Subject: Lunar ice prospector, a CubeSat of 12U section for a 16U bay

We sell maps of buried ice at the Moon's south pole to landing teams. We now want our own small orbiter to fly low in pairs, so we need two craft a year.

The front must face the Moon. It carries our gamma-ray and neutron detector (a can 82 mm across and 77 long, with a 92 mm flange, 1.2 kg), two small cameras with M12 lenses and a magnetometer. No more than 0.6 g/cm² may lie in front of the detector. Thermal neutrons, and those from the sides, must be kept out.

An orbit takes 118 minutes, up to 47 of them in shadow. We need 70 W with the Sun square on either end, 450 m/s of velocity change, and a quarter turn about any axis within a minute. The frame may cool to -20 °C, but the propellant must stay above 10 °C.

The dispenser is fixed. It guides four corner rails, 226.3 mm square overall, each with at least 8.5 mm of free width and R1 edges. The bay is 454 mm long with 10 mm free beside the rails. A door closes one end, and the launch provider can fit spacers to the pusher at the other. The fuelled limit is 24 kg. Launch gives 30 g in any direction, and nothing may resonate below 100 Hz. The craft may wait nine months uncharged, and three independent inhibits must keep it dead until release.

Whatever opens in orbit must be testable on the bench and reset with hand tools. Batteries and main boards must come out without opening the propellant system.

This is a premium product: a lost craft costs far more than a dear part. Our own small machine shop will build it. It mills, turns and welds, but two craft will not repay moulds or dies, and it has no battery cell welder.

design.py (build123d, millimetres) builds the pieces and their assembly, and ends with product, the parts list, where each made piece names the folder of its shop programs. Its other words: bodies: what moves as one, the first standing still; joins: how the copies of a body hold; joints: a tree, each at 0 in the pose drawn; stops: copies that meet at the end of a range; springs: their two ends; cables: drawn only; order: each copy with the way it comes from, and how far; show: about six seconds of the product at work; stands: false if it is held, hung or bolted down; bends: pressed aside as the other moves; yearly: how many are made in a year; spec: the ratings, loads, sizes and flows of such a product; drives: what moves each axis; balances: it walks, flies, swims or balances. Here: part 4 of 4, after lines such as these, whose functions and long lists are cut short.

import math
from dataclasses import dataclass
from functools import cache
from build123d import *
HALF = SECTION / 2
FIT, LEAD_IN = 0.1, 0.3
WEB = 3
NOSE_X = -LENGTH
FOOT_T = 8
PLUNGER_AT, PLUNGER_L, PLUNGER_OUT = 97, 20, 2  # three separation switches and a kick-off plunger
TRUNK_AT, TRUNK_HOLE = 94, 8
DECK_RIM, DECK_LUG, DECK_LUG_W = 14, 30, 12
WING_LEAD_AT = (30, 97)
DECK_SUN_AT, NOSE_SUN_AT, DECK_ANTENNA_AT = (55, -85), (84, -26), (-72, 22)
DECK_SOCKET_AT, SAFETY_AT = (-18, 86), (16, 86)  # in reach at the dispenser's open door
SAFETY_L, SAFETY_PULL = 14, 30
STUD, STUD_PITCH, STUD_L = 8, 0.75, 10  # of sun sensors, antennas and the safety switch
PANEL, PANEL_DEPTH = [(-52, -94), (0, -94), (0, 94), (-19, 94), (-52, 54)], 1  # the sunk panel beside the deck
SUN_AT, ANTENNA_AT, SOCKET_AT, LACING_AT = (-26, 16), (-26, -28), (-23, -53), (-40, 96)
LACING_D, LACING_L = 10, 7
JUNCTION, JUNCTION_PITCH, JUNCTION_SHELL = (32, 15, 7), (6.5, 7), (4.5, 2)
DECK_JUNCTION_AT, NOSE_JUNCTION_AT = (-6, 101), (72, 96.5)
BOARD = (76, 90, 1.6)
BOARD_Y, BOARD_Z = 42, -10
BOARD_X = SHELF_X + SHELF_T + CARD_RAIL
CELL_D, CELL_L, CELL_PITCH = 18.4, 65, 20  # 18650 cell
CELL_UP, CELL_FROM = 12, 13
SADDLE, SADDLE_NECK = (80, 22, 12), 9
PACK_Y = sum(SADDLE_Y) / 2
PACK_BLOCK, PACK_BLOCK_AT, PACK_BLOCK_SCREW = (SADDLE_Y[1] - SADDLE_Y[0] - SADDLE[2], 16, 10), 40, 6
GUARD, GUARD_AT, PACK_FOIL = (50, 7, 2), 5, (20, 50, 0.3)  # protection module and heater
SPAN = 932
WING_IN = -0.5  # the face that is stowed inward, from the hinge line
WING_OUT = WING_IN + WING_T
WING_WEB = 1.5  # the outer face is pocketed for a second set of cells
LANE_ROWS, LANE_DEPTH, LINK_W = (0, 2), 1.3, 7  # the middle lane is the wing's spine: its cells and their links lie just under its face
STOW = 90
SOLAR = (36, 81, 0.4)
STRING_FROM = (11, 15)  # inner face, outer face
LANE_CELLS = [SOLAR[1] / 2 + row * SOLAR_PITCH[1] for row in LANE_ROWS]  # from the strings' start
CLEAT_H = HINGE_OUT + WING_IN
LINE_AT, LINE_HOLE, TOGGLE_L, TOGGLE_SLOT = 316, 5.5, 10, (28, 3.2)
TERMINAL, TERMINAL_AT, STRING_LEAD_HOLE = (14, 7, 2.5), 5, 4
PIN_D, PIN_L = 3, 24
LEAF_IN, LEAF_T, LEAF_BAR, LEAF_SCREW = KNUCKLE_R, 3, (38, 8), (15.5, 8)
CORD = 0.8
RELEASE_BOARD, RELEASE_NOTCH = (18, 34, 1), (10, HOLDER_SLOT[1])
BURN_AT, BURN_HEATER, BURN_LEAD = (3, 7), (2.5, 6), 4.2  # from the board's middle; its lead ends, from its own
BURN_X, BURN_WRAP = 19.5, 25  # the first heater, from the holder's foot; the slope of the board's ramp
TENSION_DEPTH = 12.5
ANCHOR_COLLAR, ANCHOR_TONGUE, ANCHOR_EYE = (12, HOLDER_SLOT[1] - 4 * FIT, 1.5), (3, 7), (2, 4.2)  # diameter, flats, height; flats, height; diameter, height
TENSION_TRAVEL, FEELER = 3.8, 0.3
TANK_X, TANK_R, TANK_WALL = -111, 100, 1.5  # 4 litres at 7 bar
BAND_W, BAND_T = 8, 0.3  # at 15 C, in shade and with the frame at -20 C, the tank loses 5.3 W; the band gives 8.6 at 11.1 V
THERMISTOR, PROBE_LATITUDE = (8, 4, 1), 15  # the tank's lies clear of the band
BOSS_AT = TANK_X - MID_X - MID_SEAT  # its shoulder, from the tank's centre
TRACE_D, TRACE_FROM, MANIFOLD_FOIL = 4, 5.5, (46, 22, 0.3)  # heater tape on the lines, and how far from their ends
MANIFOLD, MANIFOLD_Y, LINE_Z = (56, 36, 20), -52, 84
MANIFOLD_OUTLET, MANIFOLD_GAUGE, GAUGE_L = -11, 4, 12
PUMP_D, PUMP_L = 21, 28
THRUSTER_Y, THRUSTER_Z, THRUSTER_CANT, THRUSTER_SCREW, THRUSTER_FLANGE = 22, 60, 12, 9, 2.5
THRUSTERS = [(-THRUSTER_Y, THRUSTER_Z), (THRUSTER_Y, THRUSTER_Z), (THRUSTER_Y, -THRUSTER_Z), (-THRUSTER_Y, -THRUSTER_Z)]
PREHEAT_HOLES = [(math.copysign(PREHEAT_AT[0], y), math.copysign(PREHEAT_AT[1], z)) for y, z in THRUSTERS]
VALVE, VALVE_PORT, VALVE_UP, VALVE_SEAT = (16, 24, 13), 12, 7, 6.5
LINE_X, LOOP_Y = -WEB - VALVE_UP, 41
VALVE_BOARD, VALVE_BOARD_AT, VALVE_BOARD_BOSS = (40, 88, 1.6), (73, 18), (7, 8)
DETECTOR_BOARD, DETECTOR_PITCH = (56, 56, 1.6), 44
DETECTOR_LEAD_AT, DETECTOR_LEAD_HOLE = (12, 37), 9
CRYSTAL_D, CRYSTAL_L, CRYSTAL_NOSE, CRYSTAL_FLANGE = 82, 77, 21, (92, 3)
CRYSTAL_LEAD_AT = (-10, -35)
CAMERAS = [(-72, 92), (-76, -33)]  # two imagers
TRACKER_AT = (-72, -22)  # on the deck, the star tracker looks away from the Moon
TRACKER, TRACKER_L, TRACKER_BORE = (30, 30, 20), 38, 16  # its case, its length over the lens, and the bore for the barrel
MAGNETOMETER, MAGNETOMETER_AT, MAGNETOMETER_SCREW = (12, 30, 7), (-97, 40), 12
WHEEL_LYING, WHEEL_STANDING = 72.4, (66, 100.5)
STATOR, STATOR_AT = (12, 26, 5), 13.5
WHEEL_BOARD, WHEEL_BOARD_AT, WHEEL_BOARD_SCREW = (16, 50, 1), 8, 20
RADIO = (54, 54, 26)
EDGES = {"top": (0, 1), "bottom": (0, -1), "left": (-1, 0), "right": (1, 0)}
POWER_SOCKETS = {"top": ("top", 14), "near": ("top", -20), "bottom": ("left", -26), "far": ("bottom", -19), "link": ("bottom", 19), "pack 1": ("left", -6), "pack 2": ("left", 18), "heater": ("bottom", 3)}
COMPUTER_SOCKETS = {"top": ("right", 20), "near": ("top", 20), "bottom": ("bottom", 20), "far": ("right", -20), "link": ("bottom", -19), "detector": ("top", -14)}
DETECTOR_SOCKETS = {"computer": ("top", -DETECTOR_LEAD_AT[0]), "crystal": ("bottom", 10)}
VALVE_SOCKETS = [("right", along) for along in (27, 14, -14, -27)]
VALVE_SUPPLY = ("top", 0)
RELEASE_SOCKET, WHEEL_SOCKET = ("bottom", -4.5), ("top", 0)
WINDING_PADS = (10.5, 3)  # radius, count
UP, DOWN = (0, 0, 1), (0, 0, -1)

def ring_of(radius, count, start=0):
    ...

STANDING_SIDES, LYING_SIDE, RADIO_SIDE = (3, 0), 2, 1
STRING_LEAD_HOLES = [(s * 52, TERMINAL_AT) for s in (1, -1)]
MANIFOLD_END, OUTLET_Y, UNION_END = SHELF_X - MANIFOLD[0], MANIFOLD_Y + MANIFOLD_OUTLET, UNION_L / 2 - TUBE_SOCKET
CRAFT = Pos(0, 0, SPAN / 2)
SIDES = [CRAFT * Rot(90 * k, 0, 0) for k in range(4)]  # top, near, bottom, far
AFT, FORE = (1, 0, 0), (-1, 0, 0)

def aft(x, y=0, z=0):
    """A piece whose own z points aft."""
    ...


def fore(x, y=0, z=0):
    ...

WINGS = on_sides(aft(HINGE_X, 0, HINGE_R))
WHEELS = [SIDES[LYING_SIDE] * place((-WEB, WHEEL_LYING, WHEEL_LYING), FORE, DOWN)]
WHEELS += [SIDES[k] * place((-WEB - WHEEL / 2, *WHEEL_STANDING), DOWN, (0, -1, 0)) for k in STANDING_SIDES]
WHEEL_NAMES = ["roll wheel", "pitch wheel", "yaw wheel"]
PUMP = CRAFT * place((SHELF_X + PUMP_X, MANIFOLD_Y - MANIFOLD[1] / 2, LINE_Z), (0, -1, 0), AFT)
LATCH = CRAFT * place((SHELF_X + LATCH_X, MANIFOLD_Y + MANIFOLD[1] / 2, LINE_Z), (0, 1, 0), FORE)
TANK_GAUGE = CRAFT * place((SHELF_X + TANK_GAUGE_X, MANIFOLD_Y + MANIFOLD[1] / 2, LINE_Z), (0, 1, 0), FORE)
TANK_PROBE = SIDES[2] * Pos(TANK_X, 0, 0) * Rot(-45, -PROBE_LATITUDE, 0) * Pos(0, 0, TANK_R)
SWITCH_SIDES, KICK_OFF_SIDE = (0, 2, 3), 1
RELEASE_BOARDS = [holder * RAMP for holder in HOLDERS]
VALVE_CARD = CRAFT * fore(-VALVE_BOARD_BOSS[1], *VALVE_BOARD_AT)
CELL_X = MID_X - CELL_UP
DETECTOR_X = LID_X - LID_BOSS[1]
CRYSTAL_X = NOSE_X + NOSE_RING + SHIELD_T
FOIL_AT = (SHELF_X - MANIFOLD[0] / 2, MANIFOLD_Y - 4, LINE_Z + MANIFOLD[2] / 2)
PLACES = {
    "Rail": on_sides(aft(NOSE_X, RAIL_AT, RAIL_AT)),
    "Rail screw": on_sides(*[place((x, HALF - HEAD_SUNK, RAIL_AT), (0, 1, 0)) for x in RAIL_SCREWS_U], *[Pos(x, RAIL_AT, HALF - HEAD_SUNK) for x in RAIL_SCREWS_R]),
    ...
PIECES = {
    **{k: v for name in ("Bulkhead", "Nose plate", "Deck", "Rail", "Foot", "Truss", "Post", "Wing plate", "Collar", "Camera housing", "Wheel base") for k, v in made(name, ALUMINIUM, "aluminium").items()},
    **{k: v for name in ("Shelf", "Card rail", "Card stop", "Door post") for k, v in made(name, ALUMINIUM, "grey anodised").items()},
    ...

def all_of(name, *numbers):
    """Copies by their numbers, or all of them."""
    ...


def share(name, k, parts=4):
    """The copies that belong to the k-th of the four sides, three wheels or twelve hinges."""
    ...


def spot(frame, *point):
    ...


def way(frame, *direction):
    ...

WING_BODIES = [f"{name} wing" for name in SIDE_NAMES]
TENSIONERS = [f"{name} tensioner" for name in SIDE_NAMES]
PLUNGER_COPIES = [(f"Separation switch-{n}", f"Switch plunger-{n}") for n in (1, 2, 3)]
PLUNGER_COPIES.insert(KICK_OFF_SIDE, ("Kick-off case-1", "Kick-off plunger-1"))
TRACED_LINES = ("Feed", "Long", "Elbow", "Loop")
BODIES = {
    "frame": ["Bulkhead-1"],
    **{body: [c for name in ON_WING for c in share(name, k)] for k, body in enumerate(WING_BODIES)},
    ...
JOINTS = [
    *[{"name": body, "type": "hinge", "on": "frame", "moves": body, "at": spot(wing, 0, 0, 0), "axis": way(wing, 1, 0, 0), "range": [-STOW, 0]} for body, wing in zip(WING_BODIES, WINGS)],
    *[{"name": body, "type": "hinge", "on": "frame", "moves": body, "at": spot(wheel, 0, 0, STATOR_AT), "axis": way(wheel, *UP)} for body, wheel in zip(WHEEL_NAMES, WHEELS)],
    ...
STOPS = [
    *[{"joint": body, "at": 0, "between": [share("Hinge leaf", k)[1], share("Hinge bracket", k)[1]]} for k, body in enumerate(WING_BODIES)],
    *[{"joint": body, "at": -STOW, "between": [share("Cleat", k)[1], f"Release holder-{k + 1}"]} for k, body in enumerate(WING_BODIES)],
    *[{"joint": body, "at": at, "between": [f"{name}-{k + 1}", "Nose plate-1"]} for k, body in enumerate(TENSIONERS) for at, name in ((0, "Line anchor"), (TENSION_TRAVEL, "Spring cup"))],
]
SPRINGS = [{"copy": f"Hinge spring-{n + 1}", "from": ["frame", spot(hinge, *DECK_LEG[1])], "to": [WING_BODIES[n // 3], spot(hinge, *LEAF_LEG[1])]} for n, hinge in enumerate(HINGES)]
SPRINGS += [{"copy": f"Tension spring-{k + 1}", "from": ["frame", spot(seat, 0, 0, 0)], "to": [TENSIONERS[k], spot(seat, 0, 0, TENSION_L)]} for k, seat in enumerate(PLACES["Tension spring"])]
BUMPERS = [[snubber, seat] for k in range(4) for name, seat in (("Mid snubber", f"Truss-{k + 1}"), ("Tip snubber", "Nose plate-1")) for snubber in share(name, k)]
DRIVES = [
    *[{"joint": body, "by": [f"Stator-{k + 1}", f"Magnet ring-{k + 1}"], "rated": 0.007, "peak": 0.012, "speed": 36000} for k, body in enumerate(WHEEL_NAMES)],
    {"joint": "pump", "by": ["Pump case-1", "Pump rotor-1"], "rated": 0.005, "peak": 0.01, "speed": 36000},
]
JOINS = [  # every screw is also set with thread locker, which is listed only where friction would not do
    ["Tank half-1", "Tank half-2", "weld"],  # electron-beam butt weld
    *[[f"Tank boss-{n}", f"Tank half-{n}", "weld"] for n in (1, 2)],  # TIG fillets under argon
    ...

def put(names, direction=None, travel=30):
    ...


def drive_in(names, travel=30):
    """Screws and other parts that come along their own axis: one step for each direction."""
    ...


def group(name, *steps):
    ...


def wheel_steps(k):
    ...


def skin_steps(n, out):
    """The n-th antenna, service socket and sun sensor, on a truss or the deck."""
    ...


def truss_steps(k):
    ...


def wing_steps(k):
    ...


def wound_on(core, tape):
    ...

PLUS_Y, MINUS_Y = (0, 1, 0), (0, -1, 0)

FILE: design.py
ORDER = [
    group("vane cage", put("Tie ring-1"), *[put(vane, way(at, 1, 0, 0)) for vane, at in zip(all_of("Vane"), PLACES["Vane"])], put("Pickup tube-1", AFT, 220)),
    group("outlet half", put("Tank half-1"), put("Tank boss-1", FORE), put("@vane cage", AFT, 150)),
    group("fill half", put("Tank half-2"), put("Tank boss-2", AFT)),
    group("tank", put("@outlet half"), put("@fill half", AFT, 60), {"put": ["Heater band-1"], "in_place": "wound"},
          put("Tank thermistor-1", way(TANK_PROBE, *UP)), put("Fill valve-1", AFT)),
    *[wound_on(f"{line} line-1", f"{line} heater-1") for line in TRACED_LINES],
    put("Bulkhead-1"), *drive_in(all_of("Trunk bush")), put("Line bush-1", FORE), put(all_of("Post"), FORE), *drive_in(share("Post screw", 0, 2)),
    put("Boss bush-2", AFT), put("@tank", AFT, 40), put("Boss bush-1", FORE), put("Tank washer-1", FORE), put("Tank nut-1", FORE), put("Filter-1", FORE), put("@feed line", FORE, 50),
    put(all_of("Pack block"), FORE), *drive_in(all_of("Block screw")),
    group("manifold", put("Manifold-1"), put("Tank pressure sensor-1", PLUS_Y)),
    group("shelf", put("Shelf-1"), put("Card stop-1", AFT), *drive_in(share("Card screw", 0, 3)), put("@manifold", FORE), *drive_in(all_of("Manifold screw") + all_of("Tube fitting")),
          put("Manifold heater-1", UP), put("Pressure sensor-1", FORE), put("Latch valve-1", PLUS_Y), *drive_in(all_of("Flange screw", 3, 4))),
    put("@shelf", FORE, 40), *drive_in(share("Post screw", 1, 2)), put(["Pump case-1", "Pump rotor-1"], MINUS_Y), *drive_in(all_of("Flange screw", 1, 2)), put("@long line", FORE, 310),
    *[step for k, (card, out) in enumerate((("Power board-1", MINUS_Y), ("Computer board-1", PLUS_Y))) for step in (
        group(f"pack {k + 1}", put(f"Battery-{k + 1}"), *[put(saddle, out, 70) for saddle in share("Cell saddle", k, 2)], *drive_in([f"Battery thermistor-{k + 1}", f"Battery heater-{k + 1}"])),
        {"put": [f"@pack {k + 1}"], "path": [[-PACK_BLOCK[2], 0, 0], [120 * v for v in out]]}, *drive_in(share("Saddle screw", k, 2), 60),
        group(f"card {k + 1}", put(card), put(share("Card rail", k, 2), FORE), *drive_in(share("Board screw", k, 2)), put(share("Card pin", k, 2), [-v for v in out])),
        put(f"@card {k + 1}", out, 120), *drive_in(share("Card screw", k + 1, 3)))],
    *[group(f"camera {n}", put(f"Camera housing-{n}"), put(f"Imager-{n}", AFT)) for n in (1, 2)],
    wound_on("Crystal-1", "Neutron shield-1"),
    *[group(f"release {k + 1}", put(f"Release holder-{k + 1}"), *drive_in(share("Release board", k)), *drive_in(share("Burn heater", k) + share("Release screw", k))) for k in range(4)],
    group("lid", put("Drum lid-1"), put("Lid bush-1", AFT), put("Detector board-1", FORE), *drive_in(all_of("Detector screw"))),
    group("nose", put("Nose plate-1"), *drive_in(all_of("Nose bush")), put("@camera 1", FORE), put("@camera 2", FORE), *drive_in(all_of("Camera screw")), put("Magnetometer-1", FORE), *drive_in(all_of("Magnetometer screw")),
          put(share("Junction", 1, 2), AFT), *drive_in(all_of("Junction screw")), put(all_of("Line anchor"), AFT), *[put(f"@release {n}", AFT) for n in (1, 2, 3, 4)],
          *drive_in(all_of("Holder screw")), put(all_of("Tension spring"), FORE), put(all_of("Spring cup"), FORE),
          *drive_in(all_of("Tension screw")), put(["Sun sensor-6", "Sun sensor window-6"], FORE),
          put("Drum-1", AFT, 40), *drive_in(share("Drum screw", 0, 2)), put("@crystal", AFT, 110), put("Moderator-1", AFT, 80), put("Cushion-1", AFT), put("@lid", AFT), *drive_in(share("Drum screw", 1, 2)),
          put("Shim-1", FORE), put("Collar-1", FORE), put("Window-1", FORE), *drive_in(all_of("Window screw")),
          put("Front moderator-1", FORE), *drive_in(all_of("Moderator screw"))),
    put("@nose", FORE, 90),
    *[step for k in range(3) for step in wheel_steps(k)],
    group("valve train", put("@loop line"), put(all_of("Thruster valve", 2, 3), MINUS_Y), put(all_of("Cross line"), MINUS_Y), put(all_of("Thruster valve", 1, 4), MINUS_Y),
          put("@elbow line", MINUS_Y), put("Tube plug-1", MINUS_Y), put("Tube union-1", FORE)),
    group("deck", put("Deck-1"), *drive_in(all_of("Deck bush") + all_of("Preheat bush")), put("@valve train", FORE), put(all_of("Thruster"), AFT), *drive_in(all_of("Thruster screw")),
          put("Valve board-1", FORE), *drive_in(all_of("Valve board screw")), *[put(f"@wheel {n}", FORE, 40) for n in (1, 2, 3)], put("Radio-1", FORE, 40), *drive_in(all_of("Deck screw")),
          put(share("Junction", 0, 2), FORE), *drive_in(all_of("Deck junction screw")), *skin_steps(5, AFT), put(["Safety switch-1", "Safety pin-1"], AFT), put("Star tracker-1", FORE), put("Baffle-1", AFT), *drive_in(all_of("Baffle screw")),
          put("Boss ring-1", FORE), put(all_of("Ring washer"), AFT), *drive_in(all_of("Ring screw"))),  # these four are tightened last of all
    put("@deck", AFT, 80),
    *[step for k in range(4) for step in (put(f"Rail-{k + 1}", way(SIDES[k], *UP)), *drive_in(share("Rail screw", k)))],
    put(all_of("Foot"), FORE), *drive_in(all_of("Foot screw")), *[put(list(pair), FORE) for pair in PLUNGER_COPIES],
    *[step for k in range(4) for step in wing_steps(k)],  # wings and trunks are plugged in while the sides are open
    *[step for k in range(4) for step in truss_steps(k)],  # each truss is plugged in 50 off its seat, on the slack of its leads
    put(all_of("Door post"), AFT), *drive_in(all_of("Door post screw"), 50),
]

# ---------------------------------------------------------------- harness
# Rails:
#   array   21.6 V (31 V cold and unloaded), 1 A from each wing's lit face: nine cells in a string, two strings a face, diodes in the terminal
#   sun     12.8 V, 5 A from the array's own converter. In sunlight it carries the bus, whatever state the packs are in
#   cells   12.3 V at most. Each pack has its own fuse, protection module and charger of 1.5 A, which takes what the bus leaves of the
#           array and starts on a flat pack too. Packs and converter meet only through ideal diodes, so nothing else can charge a
#           pack. In the dispenser the packs lose 80 uA, 11% in a year
#   bus     9 to 12.8 V, 4 A, measured in a shunt. Each load hangs on a switched channel that limits its current and drops out under 9 V.
#           The computer keeps the sum under 4 A: the radio does not send during preheat or a slew, and the tank's heater waits for all three.
#   logic   5 V, 2 A from the bus, in three switched branches of 0.5 A: nose, aft sensors and star tracker. The computer makes its own 3.3 V
#   bias    28 V, 1 mA from the detector board
# Stop circuit: the three separation switches and the safety switch each hold off one of four transistors in series behind
#   packs and array. With a plunger or the safety pin in, bus and logic are dead, so wheels, pump, valves, burn heaters and radio are too.
#   The pin is pulled when the craft is in the dispenser.
# Power board, by the four aft trunks and their junctions on the deck:
#   wheels (0.6 A, 1 A peak)   wheel lead, a 1 A channel each; each wheel board has its three-phase bridge and three Hall sensors
#   radio (0.9 A)              radio lead, 1.5 A channel; one coaxial cable to each patch antenna
#   valve board (1.9 A)        on the far trunk, 2 A channel; a lead to each thruster valve (0.2 A), its catalyst heater (0.36 A), its
#                              thermocouple, and the heaters of the valve's body and of the lines on the deck (0.4 A in all)
#   star tracker               on the near trunk: 5 V and the RS-485 bus
#   sun sensors                sensor lead, to the board's converter inputs; the deck's is on the bottom trunk
#   service sockets            service lead: charging and the serial bus on the ground; the deck's is free with the wings tied
#   safety switch              on the top trunk
#   tank heater (0.8 A)        heater lead, 1.5 A channel; the lead of the tank's thermistor shares its plug. All heater foils and
#                              tapes have their own thermostat, at 15 C, and fuse
#   packs                      pack lead: plus, minus, thermistor, and the heater (0.3 A), on a 1 A channel of the bus that is on at rest
# Computer board, fed by the link (2 A channel), by the four nose trunks (a 1 A channel each) and their junctions:
#   latch valve (0.35 A)       latch lead on the top trunk, H-bridge
#   feed heaters (0.4 A)       on the top trunk, with a channel of their own: manifold, feed line and long line; one thermistor
#   pump (0.45 A)              pump lead on the near trunk: bus and a speed signal for its own driver
#   release boards (0.55 A)    release lead; one transistor each, for two burn heaters in parallel; 10 to 25 s, by the bus voltage
#   imagers, magnetometer      5 V and the RS-485 bus
#   pressure and sun sensors   5 V and a converter input each: the tank's pressure on the top trunk, the line's on the near one
#   detector board             detector lead; the crystal's lead ends on it
# The harness is built on the bench: its round plugs, 4 across, pass the bushes. Only the detector's and the thrusters' leads are
# pinned in place. Leads are laced and staked every 40 mm; plugs and ties are not drawn
TRUNK, LEAD, FINE, TAIL = 2.4, 1.4, 1, 0.7  # diameters
BEND = 3.6  # in diameters
PLUG_UP = 2


def path(frame, *corners):
    return [(frame * Pos(*corner)).position for corner in corners]


def waypoint(body, at, heading):
    return [body, [round(v, 2) for v in at], [round(v, 3) for v in heading.normalized()]]


def cable(d, corners, body="frame", finish="black plastic", first=()):
    """A cable along its corners, each rounded to the bend radius."""
    through = [*first, waypoint(body, corners[0], corners[1] - corners[0])]
    for before, corner, after in zip(corners, corners[1:], corners[2:]):
        into, out = (corner - before).normalized(), (after - corner).normalized()
        reach = BEND * d * math.tan(math.radians(into.get_angle(out)) / 2)
        through += [waypoint(body, corner - into * reach, into), waypoint(body, corner + out * reach, out)]
    return {"d": d, "finish": finish, "through": [*through, waypoint(body, corners[-1], corners[-1] - corners[-2])]}


def socket_mouth(size, edge, along, out=0):
    """Where a socket opens at its board's edge, in the board's coordinates."""
    ex, ey = EDGES[edge]
    return (ex * (size[0] / 2 + out) + abs(ey) * along, ey * (size[1] / 2 + out) + abs(ex) * along)


def into_socket(frame, size, socket, run, pin=0):
    """The last two corners of a cable that ends in a board's socket."""
    return path(frame, *[(*socket_mouth(size, socket[0], socket[1] + pin, out), size[2] + PLUG_UP) for out in (run, 0)])


def to_power(name, run, pin=0):
    return into_socket(CRAFT * aft(BOARD_X, -BOARD_Y, BOARD_Z), BOARD, POWER_SOCKETS[name], run, pin)


def to_computer(name, run):
    return into_socket(CRAFT * aft(BOARD_X, BOARD_Y, BOARD_Z), BOARD, COMPUTER_SOCKETS[name], run)


def to_detector(name, run):
    return into_socket(CRAFT * fore(DETECTOR_X), DETECTOR_BOARD, DETECTOR_SOCKETS[name], run)


INNER, OUTER = -1, 1  # a junction's rows of sockets


def into_junction(k, at, face, column, row, x):
    u, r = at[0] + column * JUNCTION_PITCH[0], at[1] + row * JUNCTION_PITCH[1] / 2
    return path(SIDES[k], (x, u, r), (face, u, r))


def to_deck(k, column, x, row=INNER):
    """The last two corners of a cable that turns into a junction's socket at the level x."""
    return into_junction(k, DECK_JUNCTION_AT, -DECK_RIM - JUNCTION[2], column, row, x)


def to_nose(k, column, x, row=INNER):
    return into_junction(k, NOSE_JUNCTION_AT, NOSE_X + WEB + JUNCTION[2], column, row, x)


def along_x(at, *levels):
    return path(CRAFT, *[(x, *at) for x in levels])


def wing_cables(k):
    wing, body = WINGS[k], WING_BODIES[k]
    u, r = WING_LEAD_AT
    over, under, cells, lane = WING_OUT + TAIL / 2 + FIT, WING_IN - SOLAR[2] - TAIL / 2, WING_IN + WING_WEB + SOLAR[2], SOLAR[0] / 2 - 2
    hole, right, edge = STRING_LEAD_HOLES[0][0] + 0.6, u + TERMINAL[0] / 2, TERMINAL_AT + TERMINAL[1] / 2
    inner_tab, outer_tab = (start + 1.5 for start in STRING_FROM)
    tails = [
        [(u + 3, outer_tab + 1, cells), (u + 3, outer_tab + 1, over), (u + 3, edge, over)],
        [(-u, outer_tab, cells), (-u, outer_tab, over), (u - 2, outer_tab, over), (u - 2, edge, over)],
        [(hole, inner_tab, under), (hole, 4.6, under), (hole, 4.6, over), (right, 4.6, over)],
        [(-hole, inner_tab, under), (-hole, 4.6, under), (-hole, 4.6, over), (-26, 13.5, over), (u - 5, 13.5, over), (u - 5, edge, over)],
    ]
    sunk = WING_OUT - LANE_DEPTH + SOLAR[2] + TAIL / 2
    for along, s in zip(LANE_CELLS, (-1, 1)):  # each cell of the middle lane is the ninth of a string
        y = STRING_FROM[1] + along
        tails += [[(s * lane, y, under), (s * 28, y, under)], [(s * lane, y, sunk), (s * 28, y, sunk), (s * 28, y, cells)]]
    root = path(wing, *[(u, y, LEAF_IN + TERMINAL[2] / 2) for y in (TERMINAL_AT - TERMINAL[1] / 2, 0)])
    inboard = path(SIDES[k], (4, u, r), (-33, u, r)) + to_deck(k, 2, -33)
    return [cable(LEAD, inboard, first=[waypoint(body, root[0], root[1] - root[0])]), *[cable(TAIL, path(wing, *tail), body) for tail in tails]]


SKIN_R = DECK_JUNCTION_AT[1] + JUNCTION_PITCH[1] / 2  # leads under a truss lie at this level
PLUG_X = BOARD_X + BOARD[2] + PLUG_UP
ABOVE, BELOW = -236, -257  # levels at which trunks cross the boards
RADIO_FACE = WHEEL_LYING - RADIO[0] / 2
VALVE_TOP = -WEB - VALVE[2]


def aft_trunk(k, x):
    return to_deck(k, -1, -52.5, OUTER)[::-1] + path(SIDES[k], (-52.5, 99, SKIN_R), (-170, 99, SKIN_R), (-195, TRUNK_AT, TRUNK_AT), (x, TRUNK_AT, TRUNK_AT))


def nose_trunk(k, x):
    return to_nose(k, 1, -321, OUTER)[::-1] + path(SIDES[k], (-321, 101, 101), (x, 101, 101))


def truss_cables(k):
    """The leads of sun sensor and service socket are tied to the lacing post. From there they hang free, as slack for lifting the truss."""
    (x, u), round_post = LACING_AT, (LACING_D + LEAD) / 2 + FIT

    def by_post(at, radius, r):
        return path(SIDES[k], (at[0] - radius, at[1], r), (x + round_post, at[1], r), (x + round_post, u + round_post, r), (x - round_post, u + round_post, r))

    return [cable(FINE, by_post(SUN_AT, STUD / 2, SKIN_R) + to_deck(k, 1, x - round_post, OUTER)), cable(LEAD, by_post(SOCKET_AT, 4.3, SKIN_R + 3) + to_deck(k, 0, -48.5, OUTER))]


COAX_R = 79


def coax(k, *corners):
    """From a truss's antenna, by a hairpin of slack, to the radio."""
    x, u = ANTENNA_AT
    hairpin = path(SIDES[k], (x, u, HALF - PANEL_DEPTH - STUD_L), (x, u, 90), (-52, u, 90), (-52, u, COAX_R), (x, u, COAX_R))
    return cable(LEAD, hairpin + path(CRAFT, *[(x, y, z) for y, z in corners]))

def wheel_lead(k, run):
    return into_socket(WHEELS[k] * Pos(0, 0, WHEEL_BOARD_AT - 0.5), (WHEEL_BOARD[1], *WHEEL_BOARD[1:]), WHEEL_SOCKET, run)[::-1]


def pack_cables(side, name):
    """Thermistor and heater end on the protection module, and one lead of six cores runs from there to the power board."""
    x, module, end, clear = CELL_X - CELL_D / 2 - 0.6, CELL_FROM + GUARD_AT, GUARD[0] / 2, SADDLE[0] / 2 + 1.5

    def on_pack(*corners):
        return path(CRAFT, *[(x, side * y, side * z) for x, y, z in corners])

    socket = to_power(name, 18)
    return [
        cable(TRUNK, on_pack((x, module - 2, end), (x, module - 2, 48)) + path(CRAFT, (x, socket[0].Y, side * 48)) + socket),
        cable(TAIL, on_pack((x, PACK_Y, PACK_FOIL[1] / 2), (x, PACK_Y, clear), (x, module + 2.5, clear), (x, module + 2.5, end))),
        cable(TAIL, on_pack((CELL_X - 1, PACK_Y, CELL_PITCH + CELL_D / 2 + 1), (CELL_X - 1, PACK_Y, clear + 2), (x, module + 1, clear + 2), (x, module + 1, end))),
    ]


def line_ends(k):
    """The hold-down is a loop of pre-stretched, low-creep UHMWPE braid, spliced through the anchor's eye and bedded at twice its load.
    It has no knot, and bears 1500 N. It lies over both burn heaters, and is drawn out through holder, cleat and wing, where the toggle
    goes through it. Then the tension screw is set, from outside."""
    bight, end, pin = (PIN_D + CORD) / 2 + FIT, WING_IN - CLEAT_H - TENSION_DEPTH, WING_OUT - PIN_D / 2
    loop = [(CORD, end, UP), (bight, pin, UP), (0, pin + bight, MINUS_Y), (-bight, pin, DOWN), (-CORD, end, DOWN)]
    runs = [[[WING_BODIES[k], spot(WINGS[k], 0, LINE_AT + y, z), way(WINGS[k], *heading)] for y, z, heading in loop]]
    anchor, beside = PLACES["Line anchor"][k], (ANCHOR_TONGUE[0] + CORD) / 2
    first, second = (RELEASE_BOARDS[k] * Pos(x, 0, RELEASE_BOARD[2] + BURN_HEATER[0] / 2) for x in BURN_AT)
    contacts = [first * Rot(0, -BURN_WRAP, 0), first, second, second * Rot(0, BURN_WRAP, 0)]
    for s in (1, -1):
        eye = [TENSIONERS[k], spot(anchor, 0, s * beside, ANCHOR_EYE[1]), list(AFT)]
        runs.append([eye, *[["frame", spot(at, 0, s * beside, (BURN_HEATER[0] + CORD) / 2), way(at, 1, 0, 0)] for at in contacts]])
    return [{"d": CORD, "finish": "white cord", "through": run} for run in runs]


def heater_cables():
    """The tapes of the fore lines end on the manifold's foil, those of the deck's lines on the nearest valve."""
    half, top, skin = MANIFOLD_FOIL[0] / 2, FOIL_AT[2] + MANIFOLD_FOIL[2] + FINE / 2, TRACE_D / 2
    fore_tails = [[(x, y, LINE_Z + skin), (x, y, top), (FOIL_AT[0] + end, y, top)] for x, y, end in ((-255, MANIFOLD_Y, half), (-334, OUTLET_Y, -half))]
    aft_tails = [[(LINE_X - skin, s * LOOP_Y, z), (VALVE_TOP + 1, s * LOOP_Y, z), (VALVE_TOP + 1, s * (THRUSTER_Y + VALVE[0] / 2), z)] for s, z in ((-1, 68), (1, -53))]
    supply = path(CRAFT, (FOIL_AT[0] - half, -60, top), (-328, -60, top), (-328, -44, 91)) + to_nose(0, -2, -328)
    return [cable(FINE, supply), *[cable(TAIL, path(CRAFT, *tail)) for tail in fore_tails + aft_tails]]


def thruster_cables(n):
    """The lead of heater and thermocouple goes through the deck to the valve, and one lead from there to the valve board."""
    (y, z), (hole_y, hole_z) = THRUSTERS[n], PREHEAT_HOLES[n]
    out, up, beyond = math.copysign(1, y), math.copysign(1, z), y < 0
    heater = path(CRAFT, (9, y + 4.4 * out, z), (9, hole_y, z), (9, hole_y, hole_z), (LINE_X, hole_y, hole_z), (LINE_X, y + out * VALVE[0] / 2, hole_z))
    lane, aisle, x = z + up * (5 if beyond else -5), 48 if beyond else 45, VALVE_TOP - 3.8
    socket = into_socket(VALVE_CARD, VALVE_BOARD, VALVE_SOCKETS[n], 7)
    over = path(CRAFT, (VALVE_TOP, y, lane), (x, y, lane), (x, aisle, lane), (x, aisle, VALVE_BOARD_AT[1] + VALVE_SOCKETS[n][1]))
    return [cable(FINE, heater), cable(FINE, over + socket)]


CABLES = [
    *[c for k in range(4) for c in (*wing_cables(k), *line_ends(k), *thruster_cables(k), *truss_cables(k))],
    *heater_cables(),
    coax(0, (-RADIO_FACE, COAX_R)),
    coax(1, (-COAX_R, RADIO_FACE)),
    coax(2, (-8, -COAX_R), (-62, -25), (-62, RADIO_FACE)),
    coax(3, (COAX_R, 62), (-RADIO_FACE, 62)),
    cable(LEAD, along_x(DECK_ANTENNA_AT, -STUD_L, -18) + path(CRAFT, (-18, DECK_ANTENNA_AT[0], RADIO_FACE))),
    cable(LEAD, along_x(DECK_SOCKET_AT, -10, -33) + to_deck(0, -2, -33)),
    cable(FINE, along_x(SAFETY_AT, -SAFETY_L, -31) + to_deck(0, 0, -31)),
    cable(LEAD, along_x(TRACKER_AT, -WEB - TRACKER[2], -33) + to_deck(1, -2, -33)),
    cable(FINE, along_x(DECK_SUN_AT, -STUD_L, -33) + to_deck(2, -2, -33)),
    cable(LEAD, path(SIDES[RADIO_SIDE], (-WEB - RADIO[2], 80, 90), (-42, 80, 90)) + to_deck(RADIO_SIDE, 1, -42)),
    cable(LEAD, wheel_lead(0, 11) + path(SIDES[LYING_SIDE], (-13.5, 36.4, 90), (-42, 36.4, 90)) + to_deck(LYING_SIDE, 1, -42)),
    *[cable(LEAD, wheel_lead(n + 1, 12) + path(SIDES[k], (-68, 32, 92), (-42, 32, 92)) + to_deck(k, 1, -42)) for n, k in enumerate(STANDING_SIDES)],
    *[cable(TAIL, path(wheel, (x, y, STATOR_AT - 1.5), (x, y, WHEEL_BOARD_AT + WHEEL_BOARD[2])), finish="copper") for wheel in WHEELS for x, y in ring_of(*WINDING_PADS)],
    cable(TRUNK, aft_trunk(0, ABOVE) + path(CRAFT, *[(ABOVE, POWER_SOCKETS["top"][1] - BOARD_Y, z) for z in (TRUNK_AT, 72)]) + to_power("top", 15)),
    cable(TRUNK, aft_trunk(1, PLUG_X) + path(CRAFT, (PLUG_X, -TRUNK_AT, 55)) + to_power("near", 20)),
    cable(TRUNK, aft_trunk(2, PLUG_X) + to_power("bottom", 14)),
    cable(TRUNK, aft_trunk(3, ABOVE) + path(CRAFT, (ABOVE, POWER_SOCKETS["far"][1] - BOARD_Y, -TRUNK_AT)) + to_power("far", 17)),
    cable(TRUNK, to_power("link", 14)[::-1] + to_computer("link", 14)),
    cable(FINE, path(SIDES[2], (TANK_X, *[(TANK_R + BAND_T) / math.sqrt(2)] * 2), (TANK_X, 92.2, 92.2), (-231, 92.2, 92.2), (-231, 39, 70)) + to_power("heater", 15)),
    cable(FINE, path(TANK_PROBE, (0, 0, THERMISTOR[2])) + path(SIDES[2], (-146, 91.3, 94), (-229, 91.3, 94), (-229, 36.5, 70)) + to_power("heater", 15, 2.5)),
    *pack_cables(-1, "pack 1"),
    *pack_cables(1, "pack 2"),
    cable(TRUNK, nose_trunk(0, PLUG_X) + to_computer("top", 21)),
    cable(TRUNK, nose_trunk(1, BELOW) + path(CRAFT, (BELOW, 62, 101)) + to_computer("near", 20)),
    cable(TRUNK, nose_trunk(2, BELOW) + path(CRAFT, (BELOW, 62, -101)) + to_computer("bottom", 15)),
    cable(TRUNK, nose_trunk(3, PLUG_X) + to_computer("far", 21)),
    *[cable(LEAD, into_socket(b * Pos(0, 0, -0.5), RELEASE_BOARD, RELEASE_SOCKET, 15)[::-1] + path(SIDES[k], (-329, 50, 100)) + to_nose(k, -1, -329, OUTER)) for k, b in enumerate(RELEASE_BOARDS)],
    cable(LEAD, into_socket(VALVE_CARD, VALVE_BOARD, VALVE_SUPPLY, 6)[::-1] + path(CRAFT, (-36, VALVE_BOARD_AT[0], 68), (-36, 97.5, 50)) + to_deck(3, -2, -36)),
    *[cable(FINE, path(SIDES[k], (NOSE_X - FOOT_T + PLUNGER_L, PLUNGER_AT, PLUNGER_AT), (-318, PLUNGER_AT, PLUNGER_AT)) + to_nose(k, 2, -318)) for k in SWITCH_SIDES],
    cable(FINE, path(LATCH, (0, 0, 20), (0, 0, 84)) + to_nose(0, -1, -315)),
    cable(FINE, path(TANK_GAUGE, (0, 0, GAUGE_L), (0, 0, 20), (19, 0, 36), (19, 0, 86)) + to_nose(0, 0, -313)),
    cable(FINE, path(PUMP, (0, -PUMP_D / 2, 20), (0, -20, 20)) + to_nose(1, -1, -325)),
    cable(LEAD, along_x(CAMERAS[0], NOSE_X - 6, -329) + to_nose(1, 2, -329)),
    cable(LEAD, along_x(CAMERAS[1], NOSE_X - 6, -329) + to_nose(2, 0, -329)),
    cable(FINE, along_x(MAGNETOMETER_AT, NOSE_X, -331) + to_nose(1, -2, -331)),
    cable(FINE, along_x(NOSE_SUN_AT, NOSE_X + STUD_L, -331) + to_nose(3, -2, -331)),
    cable(FINE, along_x((MANIFOLD_Y + MANIFOLD_GAUGE, LINE_Z), MANIFOLD_END - GAUGE_L, -339) + path(CRAFT, (-339, -50, 72)) + to_nose(1, 0, -330)),
    cable(LEAD, to_detector("computer", 9)[::-1] + path(CRAFT, (BELOW - 1, *DETECTOR_LEAD_AT), (PLUG_X, DETECTOR_LEAD_AT[0], 50)) + to_computer("detector", 15)),
    cable(LEAD, path(CRAFT, (CRYSTAL_X + CRYSTAL_L - CRYSTAL_NOSE, *CRYSTAL_LEAD_AT)) + to_detector("crystal", 7)),
]

product = {
    "name": "Lunar prospector CubeSat, 12U section for a 16U bay",
    "yearly": 2,
    "pieces": PIECES,
    "bodies": BODIES,
    "joins": JOINS,
    "joints": JOINTS,
    "stops": STOPS,
    "springs": SPRINGS,
    "bends": BUMPERS,
    "drives": DRIVES,
    "cables": CABLES,
    "order": ORDER,
    "show": [
        {"move": {wing: -STOW for wing in WING_BODIES}, "seconds": 1.2},
        {"move": {**{tensioner: TENSION_TRAVEL - FEELER for tensioner in TENSIONERS}, "safety pin": SAFETY_PULL}, "seconds": 0.6},
        {"move": {joint: 0 for joint in WING_BODIES[::2] + TENSIONERS[::2]}, "seconds": 1.2},
        {"move": {joint: 0 for joint in WING_BODIES[1::2] + TENSIONERS[1::2]}, "seconds": 1.2},
        {"move": {**{wheel: 1080 for wheel in WHEEL_NAMES}, "pump": 1080}, "seconds": 2, "steady": True},
    ],
    "stands": False,
    "balances": True,
    "spec": {
        "grams": 14000,
        "size": [None, SPAN, SPAN],
        "volts": 11.1,
        "hot": {**{heater: 30 for heater in ("Heater band-1", "Manifold heater-1", *all_of("Battery heater"), *[f"{line} heater-1" for line in TRACED_LINES])},
                **{heater: 200 for heater in all_of("Burn heater")}},  # the burn heaters only for seconds, as in soldering
        "loads": [
            {"in": "Tank half-1", "bar": 7}, {"in": "Long line-1", "bar": 40},
            *[{"joint": wing, "newton_metres": 6} for wing in WING_BODIES],  # a wing's 0.12 J, spent on its stops
            {"on": "Tank boss-1", "newtons": 1850, "way": list(FORE), "at": spot(CRAFT, TANK_X - BOSS_AT, 0, 0)},  # the full tank at 30 g
        ],
        "flows": [{"of": "propellant", "bar": 7, "in": spot(CRAFT, TANK_X, 0, TANK_R / 2), "out": spot(PLACES["Thruster"][0], 0, 0, 4), "bore": 1}],  # with the valves open; 27 bar behind the pump
    },
}
